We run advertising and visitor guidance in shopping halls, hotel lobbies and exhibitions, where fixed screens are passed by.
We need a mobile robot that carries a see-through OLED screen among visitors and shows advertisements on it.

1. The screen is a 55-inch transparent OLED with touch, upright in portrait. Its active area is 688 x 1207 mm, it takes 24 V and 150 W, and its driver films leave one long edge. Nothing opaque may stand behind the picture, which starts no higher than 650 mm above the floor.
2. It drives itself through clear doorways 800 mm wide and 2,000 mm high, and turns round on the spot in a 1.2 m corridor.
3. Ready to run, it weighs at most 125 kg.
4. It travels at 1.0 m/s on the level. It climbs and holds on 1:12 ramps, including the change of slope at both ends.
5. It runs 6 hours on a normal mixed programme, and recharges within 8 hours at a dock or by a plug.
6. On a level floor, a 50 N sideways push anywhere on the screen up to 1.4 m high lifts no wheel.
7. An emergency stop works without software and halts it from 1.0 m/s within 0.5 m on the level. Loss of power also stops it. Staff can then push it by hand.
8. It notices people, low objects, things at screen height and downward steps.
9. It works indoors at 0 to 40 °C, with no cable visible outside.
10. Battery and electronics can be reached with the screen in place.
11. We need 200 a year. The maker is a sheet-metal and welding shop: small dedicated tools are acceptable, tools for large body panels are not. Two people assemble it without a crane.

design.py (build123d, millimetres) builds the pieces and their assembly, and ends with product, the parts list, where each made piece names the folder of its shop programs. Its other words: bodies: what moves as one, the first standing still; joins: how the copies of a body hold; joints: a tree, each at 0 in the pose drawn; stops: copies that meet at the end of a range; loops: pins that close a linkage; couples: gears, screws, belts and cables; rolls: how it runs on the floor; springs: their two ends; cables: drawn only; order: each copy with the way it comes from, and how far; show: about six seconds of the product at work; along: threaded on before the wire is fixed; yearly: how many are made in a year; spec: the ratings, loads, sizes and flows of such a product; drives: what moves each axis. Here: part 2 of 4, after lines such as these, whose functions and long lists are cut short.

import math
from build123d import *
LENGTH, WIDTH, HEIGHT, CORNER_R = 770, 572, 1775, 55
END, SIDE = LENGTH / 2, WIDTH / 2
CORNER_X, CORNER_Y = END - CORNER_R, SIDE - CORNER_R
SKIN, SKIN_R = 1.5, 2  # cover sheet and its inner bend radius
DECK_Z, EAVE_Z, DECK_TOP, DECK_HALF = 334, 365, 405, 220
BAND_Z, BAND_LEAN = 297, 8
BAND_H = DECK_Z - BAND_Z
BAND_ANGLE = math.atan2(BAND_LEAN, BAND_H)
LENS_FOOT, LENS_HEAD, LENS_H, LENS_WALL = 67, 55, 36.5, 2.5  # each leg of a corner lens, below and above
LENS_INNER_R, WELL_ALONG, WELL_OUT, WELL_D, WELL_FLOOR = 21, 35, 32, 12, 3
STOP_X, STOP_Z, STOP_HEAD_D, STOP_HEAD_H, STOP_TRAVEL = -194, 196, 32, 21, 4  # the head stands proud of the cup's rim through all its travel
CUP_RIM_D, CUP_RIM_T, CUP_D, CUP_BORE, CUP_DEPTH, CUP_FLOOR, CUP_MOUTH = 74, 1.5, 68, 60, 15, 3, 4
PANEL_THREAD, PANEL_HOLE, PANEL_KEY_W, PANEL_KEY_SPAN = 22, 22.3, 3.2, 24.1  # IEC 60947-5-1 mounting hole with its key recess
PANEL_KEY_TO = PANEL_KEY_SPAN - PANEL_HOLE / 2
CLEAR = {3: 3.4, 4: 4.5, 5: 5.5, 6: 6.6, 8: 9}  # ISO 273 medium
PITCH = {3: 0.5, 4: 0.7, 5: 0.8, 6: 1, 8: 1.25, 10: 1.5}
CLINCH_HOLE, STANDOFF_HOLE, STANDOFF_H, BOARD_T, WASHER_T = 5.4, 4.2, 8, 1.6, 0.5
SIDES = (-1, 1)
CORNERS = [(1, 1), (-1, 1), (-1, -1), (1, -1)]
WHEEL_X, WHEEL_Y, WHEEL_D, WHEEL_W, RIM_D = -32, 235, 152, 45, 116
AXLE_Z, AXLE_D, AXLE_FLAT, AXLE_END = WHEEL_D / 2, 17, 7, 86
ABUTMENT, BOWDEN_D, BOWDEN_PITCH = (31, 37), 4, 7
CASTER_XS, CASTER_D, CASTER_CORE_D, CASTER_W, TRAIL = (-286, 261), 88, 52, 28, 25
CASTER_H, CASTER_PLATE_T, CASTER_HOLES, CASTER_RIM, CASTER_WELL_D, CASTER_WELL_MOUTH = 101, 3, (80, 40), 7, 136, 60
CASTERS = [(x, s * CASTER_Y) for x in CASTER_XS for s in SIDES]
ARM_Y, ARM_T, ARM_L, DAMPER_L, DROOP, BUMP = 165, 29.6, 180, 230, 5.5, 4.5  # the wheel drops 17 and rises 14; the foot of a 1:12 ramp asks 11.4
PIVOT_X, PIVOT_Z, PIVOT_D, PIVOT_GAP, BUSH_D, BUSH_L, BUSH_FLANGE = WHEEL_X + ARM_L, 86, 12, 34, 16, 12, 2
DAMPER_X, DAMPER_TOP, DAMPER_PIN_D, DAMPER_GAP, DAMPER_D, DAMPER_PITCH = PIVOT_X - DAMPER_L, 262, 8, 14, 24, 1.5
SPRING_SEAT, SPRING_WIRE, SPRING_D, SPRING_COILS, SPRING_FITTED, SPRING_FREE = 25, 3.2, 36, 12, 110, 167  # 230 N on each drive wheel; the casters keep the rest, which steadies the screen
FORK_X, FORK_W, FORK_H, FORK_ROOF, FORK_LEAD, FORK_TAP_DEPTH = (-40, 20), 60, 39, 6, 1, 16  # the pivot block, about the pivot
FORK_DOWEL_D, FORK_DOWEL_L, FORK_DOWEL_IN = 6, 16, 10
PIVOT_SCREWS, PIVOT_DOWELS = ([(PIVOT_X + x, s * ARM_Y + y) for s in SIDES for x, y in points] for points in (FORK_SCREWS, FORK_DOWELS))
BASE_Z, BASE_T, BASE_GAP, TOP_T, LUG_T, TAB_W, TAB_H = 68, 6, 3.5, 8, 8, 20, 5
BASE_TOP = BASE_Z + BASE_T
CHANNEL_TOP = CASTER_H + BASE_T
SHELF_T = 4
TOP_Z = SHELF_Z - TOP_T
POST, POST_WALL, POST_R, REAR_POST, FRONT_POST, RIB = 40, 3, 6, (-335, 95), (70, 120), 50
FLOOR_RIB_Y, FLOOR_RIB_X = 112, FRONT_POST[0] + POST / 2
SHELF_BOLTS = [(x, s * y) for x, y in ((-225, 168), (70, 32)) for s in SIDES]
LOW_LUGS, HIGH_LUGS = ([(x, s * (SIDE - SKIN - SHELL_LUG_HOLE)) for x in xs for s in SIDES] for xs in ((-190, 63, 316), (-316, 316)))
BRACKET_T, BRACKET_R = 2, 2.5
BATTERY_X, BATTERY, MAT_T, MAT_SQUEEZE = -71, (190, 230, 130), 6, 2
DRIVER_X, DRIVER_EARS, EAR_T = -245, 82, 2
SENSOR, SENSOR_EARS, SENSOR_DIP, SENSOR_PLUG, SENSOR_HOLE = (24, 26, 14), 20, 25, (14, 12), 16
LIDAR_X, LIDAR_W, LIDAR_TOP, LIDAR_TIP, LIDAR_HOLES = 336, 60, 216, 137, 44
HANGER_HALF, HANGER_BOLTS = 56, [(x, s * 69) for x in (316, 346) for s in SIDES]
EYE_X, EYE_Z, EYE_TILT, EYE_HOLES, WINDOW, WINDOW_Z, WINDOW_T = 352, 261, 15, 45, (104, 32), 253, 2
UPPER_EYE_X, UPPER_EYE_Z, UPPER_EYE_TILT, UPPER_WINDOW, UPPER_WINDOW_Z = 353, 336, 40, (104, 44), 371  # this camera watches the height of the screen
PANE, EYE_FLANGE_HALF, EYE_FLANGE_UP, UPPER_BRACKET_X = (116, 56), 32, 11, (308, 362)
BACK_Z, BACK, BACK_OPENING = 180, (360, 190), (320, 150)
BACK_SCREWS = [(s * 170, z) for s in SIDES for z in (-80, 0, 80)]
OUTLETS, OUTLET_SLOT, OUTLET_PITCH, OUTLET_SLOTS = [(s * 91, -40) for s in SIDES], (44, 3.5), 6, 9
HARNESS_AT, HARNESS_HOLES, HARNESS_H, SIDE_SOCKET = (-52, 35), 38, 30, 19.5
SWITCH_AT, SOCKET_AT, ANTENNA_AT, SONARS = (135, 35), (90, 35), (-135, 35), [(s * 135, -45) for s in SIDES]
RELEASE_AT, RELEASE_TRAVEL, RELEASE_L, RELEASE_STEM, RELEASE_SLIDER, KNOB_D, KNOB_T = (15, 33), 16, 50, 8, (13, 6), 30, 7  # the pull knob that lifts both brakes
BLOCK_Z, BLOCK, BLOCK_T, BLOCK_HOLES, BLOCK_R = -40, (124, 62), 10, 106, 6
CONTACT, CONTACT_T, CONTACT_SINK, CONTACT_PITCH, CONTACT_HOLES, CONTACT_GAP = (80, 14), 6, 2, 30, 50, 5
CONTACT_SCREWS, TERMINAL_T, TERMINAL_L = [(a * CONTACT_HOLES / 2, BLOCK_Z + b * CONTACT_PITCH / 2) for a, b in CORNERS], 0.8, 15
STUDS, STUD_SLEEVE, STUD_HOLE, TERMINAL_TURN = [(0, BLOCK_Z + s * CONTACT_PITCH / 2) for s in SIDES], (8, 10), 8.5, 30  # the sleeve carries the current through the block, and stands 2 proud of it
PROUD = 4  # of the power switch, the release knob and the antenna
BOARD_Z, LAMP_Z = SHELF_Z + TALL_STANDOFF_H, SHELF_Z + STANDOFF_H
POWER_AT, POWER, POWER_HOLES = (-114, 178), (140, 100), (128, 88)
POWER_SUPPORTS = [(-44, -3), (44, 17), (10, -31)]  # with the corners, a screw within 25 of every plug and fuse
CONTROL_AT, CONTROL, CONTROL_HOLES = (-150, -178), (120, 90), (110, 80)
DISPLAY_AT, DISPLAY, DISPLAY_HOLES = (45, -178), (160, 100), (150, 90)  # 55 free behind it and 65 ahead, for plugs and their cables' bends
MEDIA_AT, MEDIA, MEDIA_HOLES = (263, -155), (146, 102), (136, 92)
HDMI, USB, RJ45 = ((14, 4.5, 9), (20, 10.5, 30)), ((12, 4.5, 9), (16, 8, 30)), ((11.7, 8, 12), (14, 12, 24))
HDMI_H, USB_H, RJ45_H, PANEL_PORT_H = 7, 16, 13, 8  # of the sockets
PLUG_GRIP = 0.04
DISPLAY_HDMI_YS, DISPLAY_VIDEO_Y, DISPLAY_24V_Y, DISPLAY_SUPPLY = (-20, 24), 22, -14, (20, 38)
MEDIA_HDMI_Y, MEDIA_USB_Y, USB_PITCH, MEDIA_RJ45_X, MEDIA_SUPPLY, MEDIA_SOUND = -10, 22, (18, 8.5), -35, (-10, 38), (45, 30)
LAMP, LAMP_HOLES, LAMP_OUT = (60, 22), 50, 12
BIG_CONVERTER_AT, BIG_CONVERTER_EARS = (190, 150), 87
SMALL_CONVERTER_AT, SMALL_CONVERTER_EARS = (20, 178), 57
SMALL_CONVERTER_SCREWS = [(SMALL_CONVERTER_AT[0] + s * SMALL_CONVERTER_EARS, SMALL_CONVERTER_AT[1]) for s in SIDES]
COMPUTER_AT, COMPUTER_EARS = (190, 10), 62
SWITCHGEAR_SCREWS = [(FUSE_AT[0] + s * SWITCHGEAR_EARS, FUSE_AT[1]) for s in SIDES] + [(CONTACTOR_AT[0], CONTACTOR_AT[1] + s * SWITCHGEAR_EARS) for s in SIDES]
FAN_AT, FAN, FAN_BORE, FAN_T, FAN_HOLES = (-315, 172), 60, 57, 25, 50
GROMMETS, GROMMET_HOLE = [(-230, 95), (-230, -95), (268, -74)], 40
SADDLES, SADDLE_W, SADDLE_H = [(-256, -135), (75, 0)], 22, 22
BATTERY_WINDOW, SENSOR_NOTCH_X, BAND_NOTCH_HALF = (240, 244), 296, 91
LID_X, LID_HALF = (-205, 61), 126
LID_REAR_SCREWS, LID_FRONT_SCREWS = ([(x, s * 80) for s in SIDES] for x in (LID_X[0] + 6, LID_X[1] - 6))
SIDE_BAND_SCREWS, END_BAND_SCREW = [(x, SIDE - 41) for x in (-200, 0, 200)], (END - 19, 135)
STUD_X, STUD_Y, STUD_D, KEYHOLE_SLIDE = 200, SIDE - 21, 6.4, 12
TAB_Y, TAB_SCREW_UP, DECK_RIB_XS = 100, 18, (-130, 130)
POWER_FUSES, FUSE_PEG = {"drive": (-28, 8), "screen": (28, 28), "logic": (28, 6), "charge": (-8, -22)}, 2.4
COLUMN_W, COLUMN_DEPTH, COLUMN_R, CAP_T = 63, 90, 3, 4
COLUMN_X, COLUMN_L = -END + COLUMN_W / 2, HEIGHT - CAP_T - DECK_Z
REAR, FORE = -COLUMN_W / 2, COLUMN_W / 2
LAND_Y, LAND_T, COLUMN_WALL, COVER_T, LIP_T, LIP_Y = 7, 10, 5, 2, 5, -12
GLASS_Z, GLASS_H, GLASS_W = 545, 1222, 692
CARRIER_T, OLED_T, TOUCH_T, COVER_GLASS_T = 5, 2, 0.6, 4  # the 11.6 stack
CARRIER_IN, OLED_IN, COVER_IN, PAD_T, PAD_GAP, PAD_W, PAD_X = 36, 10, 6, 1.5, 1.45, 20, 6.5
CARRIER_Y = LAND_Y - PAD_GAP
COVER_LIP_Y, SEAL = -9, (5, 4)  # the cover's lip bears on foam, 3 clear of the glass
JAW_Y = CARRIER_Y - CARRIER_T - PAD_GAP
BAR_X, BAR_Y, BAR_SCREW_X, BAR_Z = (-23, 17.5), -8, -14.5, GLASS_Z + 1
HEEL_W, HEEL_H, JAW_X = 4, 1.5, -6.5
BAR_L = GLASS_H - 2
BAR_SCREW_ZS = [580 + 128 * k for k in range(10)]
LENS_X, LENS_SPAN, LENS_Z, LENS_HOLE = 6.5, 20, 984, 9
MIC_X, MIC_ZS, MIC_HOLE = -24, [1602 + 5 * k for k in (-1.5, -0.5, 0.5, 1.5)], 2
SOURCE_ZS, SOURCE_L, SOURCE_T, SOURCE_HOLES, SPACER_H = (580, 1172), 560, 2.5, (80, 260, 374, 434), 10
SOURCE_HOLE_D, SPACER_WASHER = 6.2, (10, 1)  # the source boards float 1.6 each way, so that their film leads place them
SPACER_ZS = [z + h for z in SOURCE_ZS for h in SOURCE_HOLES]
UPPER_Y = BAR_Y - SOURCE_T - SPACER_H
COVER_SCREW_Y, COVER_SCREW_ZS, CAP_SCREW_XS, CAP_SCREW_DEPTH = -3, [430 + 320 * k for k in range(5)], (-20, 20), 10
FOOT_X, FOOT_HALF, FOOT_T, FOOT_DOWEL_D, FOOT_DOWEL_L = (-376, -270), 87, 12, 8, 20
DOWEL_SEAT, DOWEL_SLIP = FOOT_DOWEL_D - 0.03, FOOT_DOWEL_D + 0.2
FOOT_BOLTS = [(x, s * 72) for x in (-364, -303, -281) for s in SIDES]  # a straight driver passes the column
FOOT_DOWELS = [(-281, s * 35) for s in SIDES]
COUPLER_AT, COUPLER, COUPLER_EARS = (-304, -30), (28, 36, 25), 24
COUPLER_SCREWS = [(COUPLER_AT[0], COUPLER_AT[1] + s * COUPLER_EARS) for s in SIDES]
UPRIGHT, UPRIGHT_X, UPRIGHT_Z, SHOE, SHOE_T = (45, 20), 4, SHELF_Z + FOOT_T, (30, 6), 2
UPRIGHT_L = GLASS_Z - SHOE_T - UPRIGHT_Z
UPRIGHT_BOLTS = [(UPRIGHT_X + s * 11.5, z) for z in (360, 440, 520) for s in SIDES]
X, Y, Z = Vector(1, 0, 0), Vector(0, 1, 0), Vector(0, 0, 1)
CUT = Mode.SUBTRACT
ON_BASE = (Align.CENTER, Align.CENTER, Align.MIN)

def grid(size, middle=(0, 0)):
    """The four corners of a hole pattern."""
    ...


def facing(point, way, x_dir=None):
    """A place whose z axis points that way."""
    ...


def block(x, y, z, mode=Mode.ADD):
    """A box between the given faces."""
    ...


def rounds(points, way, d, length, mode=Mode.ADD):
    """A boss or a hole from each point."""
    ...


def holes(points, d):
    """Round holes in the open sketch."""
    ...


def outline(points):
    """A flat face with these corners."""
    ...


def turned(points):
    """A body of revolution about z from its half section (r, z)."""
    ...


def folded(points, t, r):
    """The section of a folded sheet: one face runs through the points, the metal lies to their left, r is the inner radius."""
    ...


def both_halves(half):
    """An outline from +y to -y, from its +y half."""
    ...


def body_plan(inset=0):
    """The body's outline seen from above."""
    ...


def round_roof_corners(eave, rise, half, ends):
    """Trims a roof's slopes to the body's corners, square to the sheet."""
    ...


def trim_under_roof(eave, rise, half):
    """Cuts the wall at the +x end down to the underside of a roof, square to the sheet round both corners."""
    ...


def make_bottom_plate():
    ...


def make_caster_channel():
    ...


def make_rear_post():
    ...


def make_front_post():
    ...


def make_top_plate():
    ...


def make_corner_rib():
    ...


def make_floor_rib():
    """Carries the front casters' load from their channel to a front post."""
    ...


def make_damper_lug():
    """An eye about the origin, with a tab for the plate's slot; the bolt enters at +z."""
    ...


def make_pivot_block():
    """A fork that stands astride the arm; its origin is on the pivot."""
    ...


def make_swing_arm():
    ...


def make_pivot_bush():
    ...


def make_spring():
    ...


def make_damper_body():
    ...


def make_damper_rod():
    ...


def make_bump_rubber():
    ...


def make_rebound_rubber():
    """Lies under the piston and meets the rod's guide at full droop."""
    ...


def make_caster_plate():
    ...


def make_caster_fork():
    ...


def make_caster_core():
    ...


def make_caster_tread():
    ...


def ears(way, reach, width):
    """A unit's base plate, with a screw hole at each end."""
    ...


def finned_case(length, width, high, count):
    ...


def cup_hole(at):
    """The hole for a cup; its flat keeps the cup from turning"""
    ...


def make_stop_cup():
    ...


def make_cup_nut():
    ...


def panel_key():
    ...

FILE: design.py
def make_stop_switch():
    with BuildPart() as switch:
        turned([(0, -40), (10, -40), (10, -20), (PANEL_THREAD / 2, -19), (PANEL_THREAD / 2, 0), (14.5, 0), (14.5, 6), (7.05, 6), (7.05, -12), (0, -12)])
        panel_key()
        block((-3, 3), (-6, 6), (-40, -34), CUT)  # keyed socket
    return switch.part


def make_stop_head():
    with BuildPart() as head:
        turned([(0, -6), (7, -6), (7, 6 + STOP_TRAVEL), (STOP_HEAD_D / 2, 6 + STOP_TRAVEL), (STOP_HEAD_D / 2, STOP_HEAD_H), (0, STOP_HEAD_H)])
        fillet(head.edges().filter_by(GeomType.CIRCLE).sort_by(Axis.Z)[-1], 5)
    return head.part


SLIDER_BACK = 4 - RELEASE_L  # where the release's slider lies with the brakes on


def make_release_housing():
    r, stem, room, ahead = PANEL_THREAD / 2, RELEASE_STEM / 2 + 0.05, RELEASE_SLIDER[0] / 2 + 0.05, SLIDER_BACK + RELEASE_SLIDER[1] + RELEASE_TRAVEL
    with BuildPart() as housing:
        turned([(0, -RELEASE_L), (r - 1, -RELEASE_L), (r - 1, -20), (r, -19), (r, 0), (14.5, 0), (14.5, 2), (stem, 2), (stem, ahead), (room, ahead), (room, SLIDER_BACK), (0, SLIDER_BACK)])
        panel_key()
        rounds([(0, s * BOWDEN_PITCH / 2, -RELEASE_L) for s in SIDES], Z, BOWDEN_D + 0.4, RELEASE_L + SLIDER_BACK, CUT)
    return housing.part


def make_release_knob():
    stem, r, ahead, top = RELEASE_STEM / 2, RELEASE_SLIDER[0] / 2, SLIDER_BACK + RELEASE_SLIDER[1], CUP_DEPTH + PROUD
    with BuildPart() as knob:
        turned([(0, SLIDER_BACK), (r, SLIDER_BACK), (r, ahead), (stem, ahead), (stem, top - KNOB_T), (KNOB_D / 2, top - KNOB_T), (KNOB_D / 2, top), (0, top)])
        fillet(knob.edges().filter_by(GeomType.CIRCLE).sort_by(SortBy.RADIUS)[-2:], 2)
    return knob.part


def panel_device(front, depth, socket_way=None):
    """A flanged M22 barrel; front is the half section outside the panel; its keyed socket looks that way."""
    with BuildPart() as device:
        turned([(0, -depth), (9, -depth), (9, -14), (PANEL_THREAD / 2, -13), (PANEL_THREAD / 2, 0), *front])
        panel_key()
        if socket_way:
            with Locations(socket_way * 7 - Z * SIDE_SOCKET):
                Box(6, 6, 6, mode=CUT)
    return device.part


def make_power_switch():
    with BuildPart() as switch:
        add(panel_device([(15, 0), (15, PROUD - 1), (11, PROUD), (0, PROUD)], 30, -Y))
        block((-4, 4), (-1.2, 1.2), (-12, PROUD), CUT)  # keyway
    return switch.part


def make_charge_socket():
    return panel_device([(14, 0), (14, 2), (8, 2), (8, -10), (0, -10)], 24, -Y)


def make_ultrasonic_sensor():
    return panel_device([(13.5, 0), (13, 2), (8, 2), (8, 1.5), (0, 1.5)], 24, X)


def make_antenna():
    return panel_device([(18, 0), (18, PROUD - 2), (15, PROUD), (0, PROUD)], 16)


def make_panel_nut():
    with BuildPart() as nut:
        with BuildSketch():
            RegularPolygon(13.5, 6, major_radius=False)
            Circle(PANEL_THREAD / 2, mode=CUT)
        extrude(amount=4)
    return nut.part


# ---------------------------------------------------------------- back panel
HARNESS_SCREWS = [(HARNESS_AT[0], HARNESS_AT[1] + s * HARNESS_HOLES / 2) for s in SIDES]


def make_back_panel():
    with BuildPart() as panel:
        with BuildSketch():
            RectangleRounded(*BACK, 10)
            holes(BACK_SCREWS + HARNESS_SCREWS + [(s * BLOCK_HOLES / 2, BLOCK_Z) for s in SIDES], CLEAR[4])
            with Locations(SWITCH_AT, SOCKET_AT, ANTENNA_AT, *SONARS):
                Circle(PANEL_HOLE / 2, mode=CUT)
                Rectangle(PANEL_KEY_W, PANEL_KEY_TO, align=(Align.CENTER, Align.MIN), mode=CUT)
            add(cup_hole(RELEASE_AT), mode=CUT)
            with Locations(*OUTLETS):  # cooling air leaves here
                with GridLocations(1, OUTLET_PITCH, 1, OUTLET_SLOTS):
                    SlotOverall(*OUTLET_SLOT, mode=CUT)
            with Locations((0, BLOCK_Z)):
                RectangleRounded(CONTACT[0] + 2 * CONTACT_GAP, CONTACT_PITCH + CONTACT[1] + 2 * CONTACT_GAP, CONTACT[1] / 2 + CONTACT_GAP, mode=CUT)
        extrude(amount=SKIN)
    return panel.part


def make_contact_block():
    with BuildPart() as insulator:
        with BuildSketch():
            RectangleRounded(*BLOCK, BLOCK_R)
            holes([(s * BLOCK_HOLES / 2, 0) for s in SIDES], 4)
            holes(grid((CONTACT_HOLES, CONTACT_PITCH)), CLEAR[4])
            holes([(y, z - BLOCK_Z) for y, z in STUDS], STUD_HOLE)
        extrude(amount=BLOCK_T)
        with BuildSketch(Plane.XY.offset(BLOCK_T)):
            with GridLocations(1, CONTACT_PITCH, 1, 2):
                SlotOverall(CONTACT[0] + 0.5, CONTACT[1] + 0.5)
        extrude(amount=-CONTACT_SINK, mode=CUT)
    return insulator.part


def make_charging_contact():
    with BuildPart() as contact:
        with BuildSketch():
            SlotOverall(*CONTACT)
            holes([(s * CONTACT_HOLES / 2, 0) for s in (-1, 0, 1)], 4)  # the outer two hold it, the middle one takes the current
        extrude(amount=CONTACT_T)
    return contact.part


def make_ring_terminal():
    with BuildPart() as terminal:
        with BuildSketch():
            Circle(4.5)
            Rectangle(TERMINAL_L, 4, align=(Align.MIN, Align.CENTER))
            Circle(4.3 / 2, mode=CUT)
        extrude(amount=TERMINAL_T)
        rounds([(TERMINAL_L - 8, 0, 2.6)], X, 5, 8)
    return terminal.part


def make_panel_socket():
    with BuildPart() as plug:
        block((-12, 12), (-25, 25), (0, HARNESS_H - 8))
        block((-10, 10), (-21, 21), (HARNESS_H - 8, HARNESS_H))
        block((-4, 4), (21, 24), (HARNESS_H - 8, HARNESS_H - 1))  # latch
        rounds([(0, s * HARNESS_HOLES / 2, 0) for s in SIDES], Z, 4, 9, CUT)
    return plug.part


def make_fan():
    with BuildPart() as fan:
        with BuildSketch():
            RectangleRounded(FAN, FAN, 4)
            Circle(FAN_BORE / 2, mode=CUT)
            holes(grid((FAN_HOLES, FAN_HOLES)), CLEAR[4])
        extrude(amount=FAN_T)
        rounds([(0, 0, 2)], Z, 26, FAN_T - 2)
        with Locations((0, 0, FAN_T - 1)):
            Box(FAN - 2, 3, 2)
            Box(3, FAN - 2, 2)
        with Locations((0, 0, 12)):
            with PolarLocations(19, 7):
                Box(16, 16, 1.2, rotation=(50, 0, 0))
        block((FAN / 2, FAN / 2 + 6), (-5, 5), (0, 8))  # keyed socket
    return fan.part


# ---------------------------------------------------------------- equipment shelf and what it carries
def corner_place(k):
    """The middle of the k-th corner's radius, on top of the shelf."""
    return Location((CORNERS[k][0] * CORNER_X, CORNERS[k][1] * CORNER_Y, BAND_Z), 90 * k)


def lamp_place(k):
    return corner_place(k) * Rot(0, 0, -45) * Pos(0, LAMP_OUT, LAMP_Z - BAND_Z)


def in_plan(place, point):
    p = (place * Pos(*point)).position
    return (p.X, p.Y)


WELLS = [(-WELL_ALONG, WELL_OUT), (WELL_OUT, -WELL_ALONG)]
LENS_SCREWS = [in_plan(corner_place(k), p) for k in range(4) for p in WELLS]
POWER_SCREWS = grid(POWER_HOLES) + POWER_SUPPORTS
BOARD_STANDOFFS = [in_plan(Pos(*POWER_AT), p) for p in POWER_SCREWS] + grid(CONTROL_HOLES, CONTROL_AT) + grid(DISPLAY_HOLES, DISPLAY_AT) + grid(MEDIA_HOLES, MEDIA_AT)
LAMP_STANDOFFS = [in_plan(lamp_place(k), (s * LAMP_HOLES / 2, 0)) for k in range(4) for s in SIDES]
STANDOFFS = BOARD_STANDOFFS + LAMP_STANDOFFS
UNIT_SCREWS = ([(BIG_CONVERTER_AT[0] + s * BIG_CONVERTER_EARS, BIG_CONVERTER_AT[1]) for s in SIDES] + SMALL_CONVERTER_SCREWS
               + [(COMPUTER_AT[0], COMPUTER_AT[1] + s * COMPUTER_EARS) for s in SIDES])
BAND_SCREWS = [(x, s * y) for s in SIDES for x, y in SIDE_BAND_SCREWS] + [(a * END_BAND_SCREW[0], b * END_BAND_SCREW[1]) for a in (1, -1) for b in SIDES]
FAN_SCREWS = grid((FAN_HOLES, FAN_HOLES), FAN_AT)
SHELF_NUTS = UNIT_SCREWS + BAND_SCREWS + HANGER_BOLTS + SWITCHGEAR_SCREWS + FAN_SCREWS + LID_REAR_SCREWS


def make_equipment_shelf():
    with BuildPart() as shelf:
        with BuildSketch():
            add(body_plan(SKIN + 1))
            with Locations((-END, 0)):
                RectangleRounded(2 * (END + FOOT_X[1] + 4), 2 * FOOT_HALF + 8, 8, mode=CUT)
            with Locations((END, 0)):  # the lidar and the depth camera lift out here
                RectangleRounded(2 * (END - SENSOR_NOTCH_X), 2 * HANGER_HALF + 6, 8, mode=CUT)
            with Locations((BATTERY_X, 0)):  # and the battery here
                RectangleRounded(*BATTERY_WINDOW, 8, mode=CUT)
            holes([FAN_AT], FAN_BORE - 1)
            holes(GROMMETS, GROMMET_HOLE)
            holes(STANDOFFS, STANDOFF_HOLE)
            holes(SHELF_BOLTS, CLEAR[6])
            holes(HIGH_LUGS + LID_FRONT_SCREWS, CLEAR[4])
            holes(SHELF_NUTS, CLINCH_HOLE)
            holes(LENS_SCREWS, 3)
        extrude(amount=SHELF_T)
    return shelf.part


def make_battery_cover():
    """Shuts the shelf's window, so that the fan draws its air from the front, over the boards and converters."""
    with BuildPart() as lid:
        with BuildSketch():
            with Locations((sum(LID_X) / 2, 0)):
                RectangleRounded(LID_X[1] - LID_X[0], 2 * LID_HALF, 8)
            holes(LID_REAR_SCREWS + LID_FRONT_SCREWS, CLEAR[4])
        extrude(amount=SKIN)
    return lid.part


def open_grommet(hole, t):
    r = hole / 2
    with BuildPart() as ring:
        turned([(r - 3, -2), (r + 1, -2), (r + 1, 0), (r, 0), (r, t), (r + 3, t), (r + 3, t + 2), (r - 3, t + 2)])
    return ring.part


def make_grommet():
    return open_grommet(GROMMET_HOLE, SHELF_T)


def make_channel_grommet():
    return open_grommet(SENSOR_HOLE, BASE_T)


def make_wire_saddle():
    """The cables run through it along y."""
    with BuildPart() as saddle:
        block((-SADDLE_W / 2 - 1.5, SADDLE_W / 2 + 1.5), (-10, 10), (0, 2))
        with BuildSketch(Plane.XZ):
            with Locations((0, 2 + SADDLE_H / 2)):
                RectangleRounded(SADDLE_W + 3, SADDLE_H + 3, 3)
                RectangleRounded(SADDLE_W, SADDLE_H, 1.5, mode=CUT)
        extrude(amount=2.5, both=True)
    return saddle.part


def make_lidar_hanger():
    high, toe = BAND_Z + BRACKET_T - LIDAR_TOP, HANGER_BOLTS[1][1] + 9
    with BuildPart() as hanger:
        extrude(Plane.YZ * folded(both_halves([(toe, high - BRACKET_T), (HANGER_HALF, high - BRACKET_T), (HANGER_HALF, 0)])[::-1], BRACKET_T, BRACKET_R), amount=LIDAR_W / 2, both=True)
        rounds([(*p, 0) for p in grid((LIDAR_HOLES, LIDAR_HOLES))], Z, CLEAR[3], BRACKET_T, CUT)
        rounds([(x - LIDAR_X, y, high) for x, y in HANGER_BOLTS], -Z, CLEAR[4], BRACKET_T, CUT)
    return hanger.part


EYE_WAY, UPPER_EYE_WAY = (Vector(math.cos(math.radians(up)), 0, math.sin(math.radians(up))) for up in (-EYE_TILT, UPPER_EYE_TILT))


def make_camera_bracket():
    back, up = Vector(EYE_X - LIDAR_X, 0, EYE_Z - LIDAR_TOP - BRACKET_T), EYE_WAY.cross(Y)
    knee, tip = back - up * (back.Z / up.Z), back + up * EYE_FLANGE_UP
    with BuildPart() as bracket:
        extrude(Plane.XZ * folded([(-LIDAR_W / 2, 0), (knee.X, 0), (tip.X, tip.Z)], BRACKET_T, BRACKET_R), amount=EYE_FLANGE_HALF, both=True)
        rounds([(-LIDAR_HOLES / 2, s * LIDAR_HOLES / 2, 0) for s in SIDES], Z, CLEAR[3], BRACKET_T, CUT)
        rounds([back + Y * (s * EYE_HOLES / 2) for s in SIDES], -EYE_WAY, CLEAR[3], BRACKET_T, CUT)
    return bracket.part


def make_upper_camera_bracket():
    """Stands with two feet on the hanger's toes, and leans its flange back."""
    (heel, front), half = UPPER_BRACKET_X, HANGER_BOLTS[1][1] + 9
    back, up = Vector(UPPER_EYE_X, 0, UPPER_EYE_Z - BAND_Z - BRACKET_T), UPPER_EYE_WAY.cross(Y)
    knee, tip = back + up * ((front - back.X) / up.X), back + up * EYE_FLANGE_UP
    with BuildPart() as bracket:
        extrude(Plane.XZ * folded([(heel, 0), (front, 0), (knee.X, knee.Z), (tip.X, tip.Z)], BRACKET_T, BRACKET_R), amount=half, both=True)
        block((heel, front), (-HANGER_HALF, HANGER_HALF), (0, 8), CUT)
        for s in SIDES:
            block((heel, front), (s * EYE_FLANGE_HALF, s * half), (knee.Z - 6, 2 * tip.Z), CUT)
        rounds([(*p, 0) for p in HANGER_BOLTS], Z, CLEAR[4], BRACKET_T, CUT)
        rounds([back + Y * (s * EYE_HOLES / 2) for s in SIDES], -UPPER_EYE_WAY, CLEAR[3], BRACKET_T, CUT)
    return bracket.part


def make_lidar():
    with BuildPart() as lidar:
        with BuildSketch():
            RectangleRounded(LIDAR_W, LIDAR_W, 7)
        extrude(amount=-34)
        block((-LIDAR_W / 2 - 6, -LIDAR_W / 2), (-9, 9), (-12, -2))  # plug
        rounds([(*p, 0) for p in grid((LIDAR_HOLES, LIDAR_HOLES))], -Z, 3, 8, CUT)
        turned([(0, -34), (25, -34), (21, LIDAR_TIP - LIDAR_TOP + 4), (17, LIDAR_TIP - LIDAR_TOP), (0, LIDAR_TIP - LIDAR_TOP)])
    return lidar.part


def make_depth_camera():
    with BuildPart() as camera:
        with BuildSketch():
            RectangleRounded(90, 25, 10)
        extrude(amount=25)
        rounds([(x, 0, 25) for x in (-28, -10, 10, 28)], -Z, 10, 1, CUT)
        rounds([(s * EYE_HOLES / 2, 0, 0) for s in SIDES], Z, 3, 6, CUT)
        block((34, 42), (-3, 3), (-6, 0))  # plug
    return camera.part


def bare_board(size, pattern):
    with BuildPart() as board:
        with BuildSketch():
            RectangleRounded(*size, 3)
            holes(pattern, 3.2)
        extrude(amount=BOARD_T)
    return board.part


def make_power_board():
    with BuildPart() as board:
        add(bare_board(POWER, POWER_SCREWS))
        rounds([(*p, 0) for p in POWER_FUSES.values()], Z, FUSE_PEG, BOARD_T, CUT)  # pegs of the fuse holders
    return board.part


def make_control_board():
    return bare_board(CONTROL, grid(CONTROL_HOLES))


def make_lamp_board():
    return bare_board(LAMP, [(s * LAMP_HOLES / 2, 0) for s in SIDES])


def board_parts(*parts):
    """Chips, sinks and sockets as (x, y, length, width, height)."""
    for x, y, length, width, high in parts:
        with Locations((x, y, BOARD_T)):
            Box(length, width, high, align=ON_BASE)


def heat_sink(x, y, side):
    board_parts((x, y, side, side, 4))
    with Locations((x, y, BOARD_T + 4)):
        with GridLocations(1, (side - 1.5) / 7, 1, 8):
            Box(side, 1.5, 10, align=ON_BASE)


# The mouths of the sockets at the boards' edges, +z outward
DISPLAY_HDMI = [facing((DISPLAY[0] / 2, y, BOARD_T + HDMI_H / 2), X, Y) for y in DISPLAY_HDMI_YS]
MEDIA_HDMI = facing((-MEDIA[0] / 2, MEDIA_HDMI_Y, BOARD_T + HDMI_H / 2), -X, Y)
MEDIA_USB = [facing((-MEDIA[0] / 2, y, z), -X, Y) for y, z in grid(USB_PITCH, (MEDIA_USB_Y, BOARD_T + USB_H / 2))]
MEDIA_RJ45 = facing((MEDIA_RJ45_X, MEDIA[1] / 2, BOARD_T + RJ45_H / 2), Y, X)


def mouths(places, kind):
    width, high, length = kind[0]
    with Locations(*places):
        Box(width, high - PLUG_GRIP, length, align=(Align.CENTER, Align.CENTER, Align.MAX), mode=CUT)


def lead_plug(kind):
    """The plug at a lead's end, about its socket's mouth."""
    shell, (width, high, length) = kind
    with BuildPart() as plug:
        with BuildSketch():
            RectangleRounded(width, high, 2)
        extrude(amount=length)
        Box(*shell, align=(Align.CENTER, Align.CENTER, Align.MAX))
    return plug.part


def make_display_board():
    edge = DISPLAY[0] / 2 - 6
    with BuildPart() as board:
        add(bare_board(DISPLAY, grid(DISPLAY_HOLES)))
        heat_sink(0, 0, 40)
        board_parts((-edge, DISPLAY_VIDEO_Y, 12, 30, PANEL_PORT_H), (-edge, DISPLAY_24V_Y, 12, 20, PANEL_PORT_H), *[(edge, y, 12, 16, HDMI_H) for y in DISPLAY_HDMI_YS])
        mouths(DISPLAY_HDMI, HDMI)
        board_parts((*DISPLAY_SUPPLY, 16, 12, 10))  # upright header
        board_parts((35, -20, 14, 9, 1.5), (-40, -25, 12, 12, 7))
    return board.part


def make_media_board():
    edge = MEDIA[0] / 2
    with BuildPart() as board:
        add(bare_board(MEDIA, grid(MEDIA_HOLES)))
        heat_sink(5, -5, 36)
        board_parts((6 - edge, MEDIA_HDMI_Y, 12, 16, HDMI_H), (8 - edge, MEDIA_USB_Y, 16, 34, USB_H), (MEDIA_RJ45_X, MEDIA[1] / 2 - 8, 16, 16, RJ45_H))
        for places, kind in (([MEDIA_HDMI], HDMI), (MEDIA_USB, USB), ([MEDIA_RJ45], RJ45)):
            mouths(places, kind)
        board_parts((*MEDIA_SUPPLY, 12, 10, 9), (*MEDIA_SOUND, 12, 20, 8))  # upright headers
        board_parts((40, -10, 14, 10, 1.5), (40, -30, 12, 12, 2))
    return board.part


def make_screen_converter():
    with BuildPart() as converter:
        ears(X, BIG_CONVERTER_EARS, 30)
        block((-80, 80), (-49, 49), (0, EAR_T))
        finned_case(160, 98, 40, 9)
        block((-90, -80), (-46, -18), (8, 22))  # terminals in and out
        block((-90, -80), (18, 46), (8, 22))
    return converter.part


def make_logic_converter():
    with BuildPart() as converter:
        ears(X, SMALL_CONVERTER_EARS, 30)
        block((-50, 50), (-32, 32), (0, EAR_T))
        finned_case(100, 64, 30, 6)
        block((-46, -22), (-42, -32), (8, 20))  # terminals in and out
        block((2, 46), (-42, -32), (8, 20))
    return converter.part


def make_navigation_computer():
    with BuildPart() as computer:
        ears(Y, COMPUTER_EARS, 30)
        block((-56, 56), (-55, 55), (0, EAR_T))
        finned_case(112, 110, 46, 11)
        block((-66, -56), (-48, 48), (10, 26))  # supply, serial, Ethernet and antenna sockets
        block((56, 66), (-30, 10), (16, 36))  # lidar and camera sockets
    return computer.part


# ---------------------------------------------------------------- band; a strip's origin lies under the middle of its outer face, +y outward
def band(half, section):
    foot, head = half - LENS_FOOT - 0.5, half - LENS_HEAD - 2
    with BuildPart() as strip:
        extrude(Plane.YZ * folded(section, SKIN, SKIN_R), amount=head, both=True)
        with BuildSketch(Plane.XZ):
            for s in SIDES:
                add(outline([(s * foot, -1), (s * half, -1), (s * half, BAND_H - 5), (s * head, BAND_H - 5), (s * foot, 5)][::s]))
        extrude(amount=60, both=True, mode=CUT)
    return strip.part


def make_side_band():
    with BuildPart() as strip:
        add(band(CORNER_X, [(-50, 0), (0, 0), (-BAND_LEAN, BAND_H), (-32, BAND_H)]))
        rounds([(x, y - SIDE, 0) for x, y in SIDE_BAND_SCREWS], Z, CLEAR[4], SKIN, CUT)
        rounds([(s * STUD_X, STUD_Y - SIDE, BAND_H) for s in SIDES], -Z, STUD_D, SKIN, CUT)
    return strip.part


def make_front_band():
    with BuildPart() as strip:
        add(band(CORNER_Y, [(-28, 0), (0, 0), (-(BAND_H - 1) * math.tan(BAND_ANGLE), BAND_H - 1)]))
        rounds([(s * END_BAND_SCREW[1], END_BAND_SCREW[0] - END, 0) for s in SIDES], Z, CLEAR[4], SKIN, CUT)
        block((-BAND_NOTCH_HALF, BAND_NOTCH_HALF), (-30, -8.5), (0, SKIN), CUT)  # round the lidar's hanger or the column's foot
    return strip.part


def make_rear_band():
    out = Vector(0, math.cos(BAND_ANGLE), math.sin(BAND_ANGLE))
    with BuildPart() as strip:
        add(make_front_band())
        rounds([(s * TAB_Y, -TAB_SCREW_UP * math.tan(BAND_ANGLE), TAB_SCREW_UP) for s in SIDES], -out, CLEAR[4], SKIN, CUT)
    return strip.part


def round_the_corner(section):
    """Runs a section (r, z) round one corner and along both legs, whose ends lean in toward the top."""
    with BuildPart() as run:
        revolve(Plane.XZ * section, Axis.Z, 90)
        extrude(Plane.XZ * section, amount=LENS_FOOT, dir=-Y)
        extrude(Plane.YZ * section, amount=LENS_FOOT, dir=-X)
        lean = outline([(-LENS_FOOT, 0), (-LENS_HEAD, LENS_H), (-LENS_FOOT, LENS_H)])
        extrude(Plane.XZ * lean, amount=2 * CORNER_R, dir=Y, mode=CUT)
        extrude(Plane.YZ * lean, amount=2 * CORNER_R, dir=X, mode=CUT)
    return run.part


def lens_section(inset, inner):
    """The lens's skin, or the room under it, from the outer wall in to the given radii below and above."""
    high = LENS_H - inset
    wall = lambda z: CORNER_R - z * math.tan(BAND_ANGLE) - inset / math.cos(BAND_ANGLE)
    with BuildSketch() as section:
        Polygon((inner[0], 0), (wall(0), 0), (wall(high), high), (inner[1], high), align=None)
        fillet(section.vertices().group_by(Axis.Y)[-1].sort_by(Axis.X)[-1], 3.5 - inset)
    return section.sketch.face()


def lens_wells():
    """The two screw wells, still solid."""
    with BuildPart() as wells:
        with Locations(*WELLS):
            Cone(WELL_D / 2 - 0.7, WELL_D / 2, LENS_H - 1, align=ON_BASE)
    return wells.part


def make_corner_lens():
    with BuildPart() as lens:
        add(round_the_corner(lens_section(0, (LENS_INNER_R - 3, LENS_INNER_R)) - lens_section(LENS_WALL, (0, 0))))
        add(lens_wells())
        with Locations(*[(*p, WELL_FLOOR) for p in WELLS]):
            Cone(3.4, 4.1, LENS_H - WELL_FLOOR, align=ON_BASE, mode=CUT)
        rounds([(*p, 0) for p in WELLS], Z, CLEAR[3], WELL_FLOOR, CUT)
    return lens.part


def make_keyhole_stud():
    with BuildPart() as stud:
        turned([(0, -SKIN - 0.6), (4, -SKIN - 0.6), (4, -SKIN), (STUD_D / 2 + 0.02, -SKIN), (STUD_D / 2 + 0.02, 0), (1.8, 0), (1.8, SKIN + 0.3), (3.1, SKIN + 0.8), (3.1, SKIN + 1.8), (2.4, SKIN + 2.5), (0, SKIN + 2.5)])
    return stud.part


# ---------------------------------------------------------------- deck; its pieces have z = 0 at its lower edge
EAVE, ROOF_RISE = EAVE_Z - DECK_Z, DECK_TOP - EAVE_Z
NOTCH_HALF = COLUMN_DEPTH / 2 + 1

def make_deck_top():
    slope = math.atan2(ROOF_RISE, SIDE - DECK_HALF)
    setback = (SKIN_R + SKIN) * math.tan(math.pi / 4 - slope / 2) + 0.3  # just clear of the eave's bend
    knee = (SIDE - setback * math.cos(slope), EAVE + setback * math.sin(slope))
    rim = [knee, (knee[0] + 5 * math.sin(slope), knee[1] + 5 * math.cos(slope)), (SIDE + 5, EAVE), (SIDE + 5, -5), (CORNER_Y, -5), (knee[0] - 5 * math.sin(slope), knee[1] - 5 * math.cos(slope))]
    with BuildPart() as deck:
        extrude(Plane.YZ * folded(both_halves([(SIDE - 32, 0), (SIDE, 0), (SIDE, EAVE), (DECK_HALF, EAVE + ROOF_RISE)]), SKIN, SKIN_R), amount=END, both=True)
        for a, b in CORNERS:  # the end caps take the rims' place
            extrude(Plane.YZ.offset(a * CORNER_X) * outline([(b * y, z) for y, z in rim]), amount=CORNER_R, dir=X * a, mode=CUT)
        round_roof_corners(EAVE, ROOF_RISE, DECK_HALF, SIDES)
        with BuildSketch(Plane.XY.offset(EAVE + ROOF_RISE)):
            with Locations((-END, 0)):
                RectangleRounded(2 * COLUMN_W + 2, 2 * NOTCH_HALF, COLUMN_R)
        extrude(amount=-SKIN, mode=CUT)
        with BuildSketch():  # keyholes
            for x, y in grid((2 * STUD_X, 2 * STUD_Y)):
                with Locations((x - KEYHOLE_SLIDE / 2 + 0.5, y)):
                    SlotCenterToCenter(KEYHOLE_SLIDE + 1, 4.4)
                with Locations((x - KEYHOLE_SLIDE, y)):
                    Circle(4.5)
        extrude(amount=SKIN, mode=CUT)
    return deck.part


def deck_cap(y):
    """The deck's upright end between two values of y, drawn at the +x end."""
    with BuildPart() as cap:
        extrude(body_plan() - body_plan(SKIN), amount=EAVE + ROOF_RISE)
        block((CORNER_X, LENGTH), y, (0, 2 * ROOF_RISE), Mode.INTERSECT)
        trim_under_roof(EAVE, ROOF_RISE, DECK_HALF)
    return cap.part


def make_deck_front_cap():
    with BuildPart() as cap:
        add(deck_cap((-WIDTH, WIDTH)))
        with BuildSketch(Plane.YZ.offset(END)):  # upper depth camera
            with Locations((0, UPPER_WINDOW_Z - DECK_Z)):
                RectangleRounded(*UPPER_WINDOW, 8)
        extrude(amount=-SKIN, mode=CUT)
    return cap.part


def make_deck_near_cap():
    return deck_cap((NOTCH_HALF, WIDTH))


def make_deck_far_cap():
    with BuildPart() as cap:
        add(make_deck_near_cap())
        mirror(about=Plane.XZ, mode=Mode.REPLACE)
    return cap.part


def make_deck_rib():
    with BuildPart() as rib:
        extrude(Plane.XZ * folded([(22, 0), (0, 0), (0, SKIN - 16), (-14, SKIN - 16)], SKIN, SKIN_R), amount=DECK_HALF - 10, both=True)
    return rib.part


TAB_WAY = Vector(-math.cos(BAND_ANGLE), 0, math.sin(BAND_ANGLE))
TAB_SCREWS = [Vector(-END + TAB_SCREW_UP * math.tan(BAND_ANGLE), s * TAB_Y, BAND_Z + TAB_SCREW_UP) for s in SIDES]


def make_deck_tab():
    """Hangs from the deck and lies against the inside of the rear band; its origin is its screw hole."""
    high = DECK_TOP - SKIN - (TAB_SCREWS[0] - TAB_WAY * SKIN).Z
    knee = high * math.tan(BAND_ANGLE)
    with BuildPart() as tab:
        extrude(Plane.XZ * folded([(knee + 26, high), (knee, high), (-9 * math.sin(BAND_ANGLE), -9 * math.cos(BAND_ANGLE))], BRACKET_T, BRACKET_R), amount=15, both=True)
        rounds([(0, 0, 0)], -TAB_WAY, CLINCH_HOLE, BRACKET_T, CUT)
    return tab.part


# ---------------------------------------------------------------- column
def column_section():
    far = COLUMN_DEPTH / 2
    with BuildSketch() as section:
        Polygon((REAR, far), (REAR, LAND_Y), (REAR + COVER_T, LAND_Y), (REAR + COVER_T, LIP_Y), (REAR + COVER_T + LIP_T, LIP_Y), (REAR + COVER_T + LIP_T, LAND_Y), (FORE, LAND_Y), (FORE, far), align=None)
        fillet(section.vertices().group_by(Axis.Y)[-1], COLUMN_R)
        fillet([v for v in section.vertices() if v.Y < LAND_Y + 1], 0.5)
        with Locations((0, (LAND_Y + LAND_T + far - COLUMN_WALL) / 2)):
            RectangleRounded(COLUMN_W - 2 * COLUMN_WALL, far - COLUMN_WALL - LAND_Y - LAND_T, 3, mode=CUT)
    return section.sketch


def make_column():
    with BuildPart() as column:
        extrude(column_section(), amount=COLUMN_L)
        rounds([(BAR_SCREW_X, LAND_Y, z - DECK_Z) for z in BAR_SCREW_ZS], Y, 5, LAND_T, CUT)
        rounds([(x, LAND_Y, z - DECK_Z) for x, z in UPRIGHT_BOLTS], Y, 6, LAND_T, CUT)
        rounds([(REAR + COVER_T, COVER_SCREW_Y, z - DECK_Z) for z in COVER_SCREW_ZS], X, 4, LIP_T, CUT)
        rounds([(x, LAND_Y + LAND_T / 2, COLUMN_L) for x in CAP_SCREW_XS], -Z, 4, CAP_SCREW_DEPTH, CUT)
        rounds([(x, LAND_Y + LAND_T / 2, COLUMN_L) for x in CAP_SCREW_XS], -Z, 4 - PITCH[4], CAP_SCREW_DEPTH + 2, CUT)
    return column.part


def cover_section():
    near = -COLUMN_DEPTH / 2
    return folded([(REAR, LAND_Y - 0.5), (REAR, near), (FORE, near), (FORE, COVER_LIP_Y)], COVER_T, COLUMN_R - COVER_T)


def make_column_cover():
    near = -COLUMN_DEPTH / 2
    with BuildPart() as cover:
        extrude(cover_section(), amount=COLUMN_L, dir=Z)
        rounds([(LENS_X + s * LENS_SPAN / 2, near, LENS_Z - DECK_Z) for s in SIDES], Y, LENS_HOLE, COVER_T, CUT)
        rounds([(MIC_X, near, z - DECK_Z) for z in MIC_ZS], Y, MIC_HOLE, COVER_T, CUT)
        rounds([(REAR, COVER_SCREW_Y, z - DECK_Z) for z in COVER_SCREW_ZS], X, CLEAR[4], COVER_T, CUT)
    return cover.part


def make_column_cap():
    with BuildPart() as cap:
        with BuildSketch():
            RectangleRounded(COLUMN_W, COLUMN_DEPTH, COLUMN_R)
        extrude(amount=CAP_T)
        with Locations(*[(x, LAND_Y + LAND_T / 2, CAP_T) for x in CAP_SCREW_XS]):
            CounterSinkHole(CLEAR[4] / 2, 4.5, counter_sink_angle=90)  # ISO 10642 M4
    return cap.part


def bar_section():
    """A strap clamp: it rocks on its heel, so the screws press the jaw on the glass whatever its thickness."""
    heel, relief = BAR_X[0] + HEEL_W, LAND_Y - HEEL_H
    with BuildSketch() as section:
        Polygon((BAR_X[0], BAR_Y), (BAR_X[1], BAR_Y), (BAR_X[1], JAW_Y), (JAW_X, JAW_Y), (JAW_X, relief), (heel, relief), (heel, LAND_Y), (BAR_X[0], LAND_Y), align=None)
        fillet(section.vertices(), 0.5)
    return section.sketch


def make_clamp_bar():
    with BuildPart() as bar:
        extrude(bar_section(), amount=BAR_L)
        rounds([(BAR_SCREW_X, BAR_Y, z - BAR_Z) for z in BAR_SCREW_ZS], Y, CLEAR[5], LAND_Y - BAR_Y, CUT)
        rounds([(LENS_X, BAR_Y, z - BAR_Z) for z in SPACER_ZS], Y, 3, JAW_Y - BAR_Y, CUT)
    return bar.part


def flat_strip(length, width, t):
    with BuildPart() as strip:
        with BuildSketch():
            RectangleRounded(length, width, 1)
        extrude(amount=t)
    return strip.part


def make_glass_pad():
    return flat_strip(PAD_W, BAR_L, PAD_T)


def make_shoe_pad():
    return flat_strip(*SHOE, SHOE_T)


def make_cover_seal():
    return flat_strip(SEAL[0], BAR_L, SEAL[1])


def make_slot_filler():
    return flat_strip(LAND_Y - COVER_LIP_Y - 0.6, GLASS_Z - 1 - DECK_Z, FORE - UPRIGHT_X - UPRIGHT[0] / 2)


def make_foot_plate():
    with BuildPart() as plate:
        with BuildSketch():
            with Locations((sum(FOOT_X) / 2 - COLUMN_X, 0)):
                RectangleRounded(FOOT_X[1] - FOOT_X[0], 2 * FOOT_HALF, 8)
            holes([(x - COLUMN_X, y) for x, y in FOOT_BOLTS], CLEAR[8])
            holes([(x - COLUMN_X, y) for x, y in FOOT_DOWELS], DOWEL_SLIP)
            holes([(x - COLUMN_X, y) for x, y in COUPLER_SCREWS], 4)
        extrude(amount=FOOT_T)
    return plate.part


def make_column_socket():
    """The column's leads end in its rear half; the body's harness plugs into its front"""
    with BuildPart() as coupler:
        ears(Y, COUPLER_EARS, 20)
        Box(*COUPLER, align=ON_BASE)
        block((2, 12), (-4, 4), (COUPLER[2], COUPLER[2] + 2))  # latch
    return coupler.part


def make_foot_upright():
    with BuildPart() as upright:
        Box(*UPRIGHT, UPRIGHT_L, align=ON_BASE)
        rounds([(x - UPRIGHT_X, -UPRIGHT[1] / 2, z - UPRIGHT_Z) for x, z in UPRIGHT_BOLTS], Y, CLEAR[6], UPRIGHT[1], CUT)
    return upright.part


# ---------------------------------------------------------------- screen; a layer's origin is the lower corner of what is in view, +z toward the viewer
def layer(inside, t, border=0):
    with BuildPart() as pane:
        with BuildSketch():
            with Locations(((GLASS_W - border - inside) / 2, GLASS_H / 2)):
                RectangleRounded(GLASS_W - border + inside, GLASS_H - 2 * border, 2)
        extrude(amount=t)
    return pane.part


def make_carrier_glass():
    return layer(CARRIER_IN, CARRIER_T)


def make_oled_panel():
    return layer(OLED_IN, OLED_T, 1)


def make_touch_film():
    return layer(COVER_IN, TOUCH_T, 1)


def make_cover_glass():
    return layer(COVER_IN, COVER_GLASS_T)


# The column's boards lie in x and y, +z toward the viewer
def make_source_board():
    bond, ledge = FORE - OLED_IN + 2 - LENS_X, BAR_Y - (CARRIER_Y - CARRIER_T - OLED_T)
    with BuildPart() as board:
        with BuildSketch():
            with Locations((0, SOURCE_L / 2)):
                Rectangle(28, SOURCE_L)
            holes([(0, h) for h in SOURCE_HOLES], SOURCE_HOLE_D)
        extrude(amount=SOURCE_T)
        for k in range(4):  # chip-on-film leads to the panel
            along = (SOURCE_L * (k + 0.5) / 4 - 25, SOURCE_L * (k + 0.5) / 4 + 25)
            block((13, bond + 0.4), along, (1, 1.4))
            block((bond, bond + 0.4), along, (ledge, 1.4))
        for y in (20, SOURCE_L - 20):  # ribbon sockets
            block((-10, 10), (y - 3, y + 3), (SOURCE_T, SOURCE_T + 3))
    return board.part


def column_board(x, y, pitch):
    """A board between the given edges, with holes at y = 0 and y = pitch."""
    with BuildSketch() as plan:
        with Locations((sum(x) / 2, sum(y) / 2)):
            RectangleRounded(x[1] - x[0], y[1] - y[0], 2)
        holes([(0, 0), (0, pitch)], 3.2)
    extrude(plan.sketch, amount=BOARD_T)


LONG_PITCH, SHORT_PITCH = SOURCE_HOLES[1] - SOURCE_HOLES[0], SOURCE_HOLES[3] - SOURCE_HOLES[2]
TOUCH_TAIL = SOURCE_L / 4 - SOURCE_HOLES[0]  # the touch film's tail passes between two film leads


def make_timing_board():
    with BuildPart() as board:
        column_board((-20, 20), (-20, LONG_PITCH + 12), LONG_PITCH)
        heat_sink(0, 95, 26)
        board_parts((0, -14, 36, 10, 8), (0, 45, 12, 12, 6), (0, 140, 14, 10, 1.5), (-12, LONG_PITCH + 6, 12, 8, 4))
    return board.part


def make_touch_controller():
    with BuildPart() as board:
        column_board((-20, 20), (-12, LONG_PITCH + 12), LONG_PITCH)
        board_parts((-13, -5, 10, 10, 7), (0, 60, 12, 12, 1.5), (0, 120, 12, 12, 1.5), (16, TOUCH_TAIL, 5, 60, 3))
    return board.part


def make_camera_module():
    with BuildPart() as module:
        column_board((-19, 19), (-10, SHORT_PITCH + 10), SHORT_PITCH)
        board_parts((0, SHORT_PITCH / 2, 34, 14, 8), (-13, -4, 10, 10, 7))
        rounds([(s * LENS_SPAN / 2, SHORT_PITCH / 2, BOARD_T) for s in SIDES], Z, LENS_HOLE - 1, COLUMN_DEPTH / 2 + UPPER_Y - BOARD_T - 0.3)
    return module.part


def make_microphone_array():
    with BuildPart() as array:
        column_board((MIC_X - LENS_X - 4, 14), (-10, SHORT_PITCH + 16), SHORT_PITCH)
        board_parts((MIC_X - LENS_X, sum(MIC_ZS) / 4 - SPACER_ZS[-2], 6, 22, COLUMN_DEPTH / 2 - COVER_T + UPPER_Y - BOARD_T - 0.3), (-10, 28, 10, 10, 1.5), (-25, -4, 10, 10, 7))
    return array.part


# ---------------------------------------------------------------- fasteners
def socket(af, top, depth):
    with BuildSketch(Plane.XY.offset(top)) as key:
        RegularPolygon(af / 2, 6, major_radius=False)
    extrude(key.sketch, amount=-depth, mode=CUT)


def shank(d, length):
    tip = min(0.12 * d, 0.6)
    return [(0, -length), (d / 2 - tip, -length), (d / 2, tip - length)]


def cap_screw(d, length):  # ISO 4762
    head, key = {3: (5.5, 2.5), 4: (7, 3), 5: (8.5, 4), 6: (10, 5), 8: (13, 6)}[d]
    with BuildPart() as screw:
        turned(shank(d, length) + [(d / 2, 0), (head / 2, 0), (head / 2, 0.9 * d), (0.45 * head, d), (0, d)])
        socket(key, d, 0.55 * d)
    return screw.part


def button_screw(d, length):  # ISO 7380
    head, key = {3: (5.7, 2), 4: (7.6, 2.5)}[d]
    with BuildPart() as screw:
        turned(shank(d, length) + [(d / 2, 0), (head / 2, 0), (head / 2, 0.08 * d), (0.45 * head, 0.22 * d), (0.21 * head, 0.55 * d), (0, 0.55 * d)])
        socket(key, 0.55 * d, 0.33 * d)
    return screw.part


def countersunk_screw(d, length):  # ISO 10642
    with BuildPart() as screw:
        turned(shank(d, length) + [(d / 2, -0.62 * d), (1.12 * d, 0), (0, 0)])
        socket(2.5, 0, 0.4 * d)
    return screw.part


def shoulder_screw(d, length, thread, thread_length):  # ISO 7379, shoulder f9
    head, high, key = {8: (13, 5.5, 4), 12: (18, 9, 6)}[d]
    with BuildPart() as screw:
        turned(shank(thread, length + thread_length) + [(thread / 2, -length), (d / 2 - 0.32, -length), (d / 2 - 0.02, 0.3 - length), (d / 2 - 0.02, 0), (head / 2, 0), (head / 2, high), (0, high)])
        socket(key, high, high / 2)
    return screw.part


def lock_nut(d):  # ISO 7040
    af, high, top = {6: (10, 5.2, 7), 10: (16, 8.4, 11.4)}[d]
    with BuildPart() as nut:
        with BuildSketch():
            RegularPolygon(af / 2, 6, major_radius=False)
        extrude(amount=high)
        Cylinder(0.45 * af, top, align=ON_BASE)
        Hole(d / 2)
    return nut.part


def sleeve(d, bore, z):
    with BuildPart() as tube:
        turned([(bore / 2, z[0]), (d / 2, z[0]), (d / 2, z[1]), (bore / 2, z[1])])
    return tube.part


def make_clinch_nut():
    with BuildPart() as nut:
        turned([(2, -0.9), (CLINCH_HOLE / 2, -0.9), (CLINCH_HOLE / 2, 0), (3.95, 0), (3.95, 2), (2, 2)])
    return nut.part


def dowel(d, length):  # ISO 2338
    with BuildPart() as pin:
        Cylinder(d / 2, length, align=ON_BASE)
        chamfer(pin.edges().filter_by(GeomType.CIRCLE), d / 10)
    return pin.part


def make_board_spacer():
    with BuildPart() as spacer:
        with BuildSketch():
            RegularPolygon(2.75, 6, major_radius=False)
        extrude(amount=SPACER_H)
        rounds([(0, 0, 0)], Z, *SPACER_WASHER)
        rounds([(0, 0, 0)], -Z, 3, 8)
        rounds([(0, 0, SPACER_H)], -Z, 3, 7, CUT)
    return spacer.part


# ---------------------------------------------------------------- places
HUBS = [facing((WHEEL_X, s * WHEEL_Y, AXLE_Z), Y * s, -Z) for s in SIDES]
CASTER_AXLES = [facing((x + TRAIL, y, CASTER_D / 2), Y) for x, y in CASTERS]
STOP = facing((STOP_X, -SIDE, STOP_Z), -Y, Z)
SEAT_Z = PIVOT_Z + SPRING_SEAT
STRIPS = [Pos(0, -SIDE, BAND_Z) * Rot(0, 0, 180), Pos(0, SIDE, BAND_Z)]
EYES = [facing((EYE_X, 0, EYE_Z), EYE_WAY, Y), facing((UPPER_EYE_X, 0, UPPER_EYE_Z), UPPER_EYE_WAY, -Y)]
PINS = [(DAMPER_X, s, z) for z in (PIVOT_Z, DAMPER_TOP) for s in SIDES]
DAMPER_GRIP, BLOCK_BACK = DAMPER_GAP + 2 * LUG_T, SKIN + BLOCK_T
STUD_BACK = SKIN + CONTACT_SINK + STUD_SLEEVE[1]
ON_DISPLAY, ON_MEDIA = Pos(*DISPLAY_AT, BOARD_Z), Pos(*MEDIA_AT, BOARD_Z)
HDMI_PLUGS, USB_PLUGS, RJ45_PLUG = [ON_MEDIA * MEDIA_HDMI, ON_DISPLAY * DISPLAY_HDMI[0]], [ON_MEDIA * mouth for mouth in MEDIA_USB[1:]], ON_MEDIA * MEDIA_RJ45


def on_back(point, out=0, way=-X):
    """A place on the back panel's outer face."""
    return facing((-END - SKIN - out, point[0], BACK_Z + point[1]), way, Y * way.X)


def key_up(point):
    """The place of a device in the back panel."""
    return on_back(point) * Rot(0, 0, 90)


RELEASE = key_up(RELEASE_AT) * Pos(0, 0, -CUP_DEPTH)
TERMINALS = [on_back(p, -STUD_BACK, X) * Rot(0, 0, 180 - s * TERMINAL_TURN) for s, p in zip(SIDES, STUDS)]


def in_column(x, y, z):
    """A place in the column that faces the viewer."""
    return facing((COLUMN_X + x, y, z), -Y, X)


def upright(points, z, way=Z):
    return [facing((*p, z), way) for p in points]


if __name__ == "__main__":
    m3x6, m3x8 = button_screw(3, 6), button_screw(3, 8)
    m4x6, m4x8, m4x10, m4x14, m4x16, m4x35 = (button_screw(4, length) for length in (6, 8, 10, 14, 16, 35))
    m5x10, m5x25, m8x20 = cap_screw(5, 10), cap_screw(5, 25), cap_screw(8, 20)
    m6x10, m6x12, m6x20, m6x25, m6x30 = (cap_screw(6, length) for length in (10, 12, 20, 25, 30))
    standoff, clinch_nut, panel_nut = sleeve(STANDOFF_HOLE, 3, (0, STANDOFF_H)), make_clinch_nut(), make_panel_nut()
    cup, cup_nut, wave_washer = make_stop_cup(), make_cup_nut(), sleeve(9, 4.3, (0, WASHER_T))

    def each(piece, places):
        return [place * piece for place in places]

    assembly = Compound(children=[
        Pos(0, 0, BASE_Z) * make_bottom_plate(),  # Bottom plate-1
        *each(make_caster_channel(), [Pos(x, 0, BASE_TOP) for x in CASTER_XS]),  # Caster channel
        *each(make_rear_post(), [Pos(REAR_POST[0], s * REAR_POST[1], CHANNEL_TOP) for s in SIDES]),  # Rear post
        *each(make_front_post(), [Pos(FRONT_POST[0], s * FRONT_POST[1], BASE_TOP) for s in SIDES]),  # Front post
        Pos(0, 0, TOP_Z) * make_top_plate(),  # Top plate-1
        *each(make_corner_rib(), [facing((REAR_POST[0] + POST / 2, s * REAR_POST[1], TOP_Z), Y, X) for s in SIDES]),  # Corner rib
        *each(make_corner_rib(), [facing((FRONT_POST[0], s * (FRONT_POST[1] - POST / 2), TOP_Z), X * s, -Y * s) for s in SIDES]),  # Corner rib
        *each(make_floor_rib(), [facing((FLOOR_RIB_X, s * FLOOR_RIB_Y, BASE_TOP), -Y, X) for s in SIDES]),  # Floor rib
        *each(make_damper_lug(), [facing((DAMPER_X, a * ARM_Y + b * (DAMPER_GAP + LUG_T) / 2, DAMPER_TOP), Y * a, X * a) for a in SIDES for b in SIDES]),  # Damper lug
        *each(dowel(FOOT_DOWEL_D, FOOT_DOWEL_L), upright(FOOT_DOWELS, TOP_Z)),  # Foot dowel

        *each(make_caster_plate(), [Pos(*p, CASTER_H) for p in CASTERS]),  # Caster plate
        *each(make_caster_fork(), [Pos(*p, CASTER_H) for p in CASTERS]),  # Caster fork
        *each(make_caster_core(), CASTER_AXLES),  # Caster core
        *each(make_caster_tread(), CASTER_AXLES),  # Caster tread
        *each(m6x10, upright([q for p in CASTERS for q in grid(CASTER_HOLES, p)], CASTER_H - CASTER_PLATE_T, -Z)),  # Caster screw, thread lock

        *each(make_pivot_block(), [Pos(PIVOT_X, s * ARM_Y, PIVOT_Z) for s in SIDES]),  # Pivot block
        *each(dowel(FORK_DOWEL_D, FORK_DOWEL_L), upright(PIVOT_DOWELS, BASE_TOP + FORK_DOWEL_IN, -Z)),  # Pivot dowel
        *each(m6x20, upright(PIVOT_SCREWS, BASE_Z, -Z)),  # Pivot screw, thread lock
        *each(make_swing_arm(), [Location((PIVOT_X, s * ARM_Y, PIVOT_Z), 180) for s in SIDES]),  # Swing arm
        *each(make_pivot_bush(), [facing((PIVOT_X, a * ARM_Y + b * ARM_T / 2, PIVOT_Z), Y * b) for a in SIDES for b in SIDES]),  # Pivot bush
        *each(shoulder_screw(PIVOT_D, FORK_W, 10, 16), [facing((PIVOT_X, s * ARM_Y + FORK_W / 2, PIVOT_Z), Y) for s in SIDES]),  # Pivot bolt
        *each(lock_nut(10), [facing((PIVOT_X, s * ARM_Y - FORK_W / 2, PIVOT_Z), -Y) for s in SIDES]),  # Pivot nut
        *each(make_damper_body(), [Pos(DAMPER_X, s * ARM_Y, DAMPER_TOP) for s in SIDES]),  # Damper body
        *each(make_damper_rod(), [Pos(DAMPER_X, s * ARM_Y, PIVOT_Z) for s in SIDES]),  # Damper rod
        *each(make_bump_rubber(), [Pos(DAMPER_X, s * ARM_Y, PIVOT_Z) for s in SIDES]),  # Bump rubber
        *each(make_rebound_rubber(), [Pos(DAMPER_X, s * ARM_Y, PIVOT_Z) for s in SIDES]),  # Rebound rubber
        *each(make_spring(), [Pos(DAMPER_X, s * ARM_Y, SEAT_Z) for s in SIDES]),  # Spring
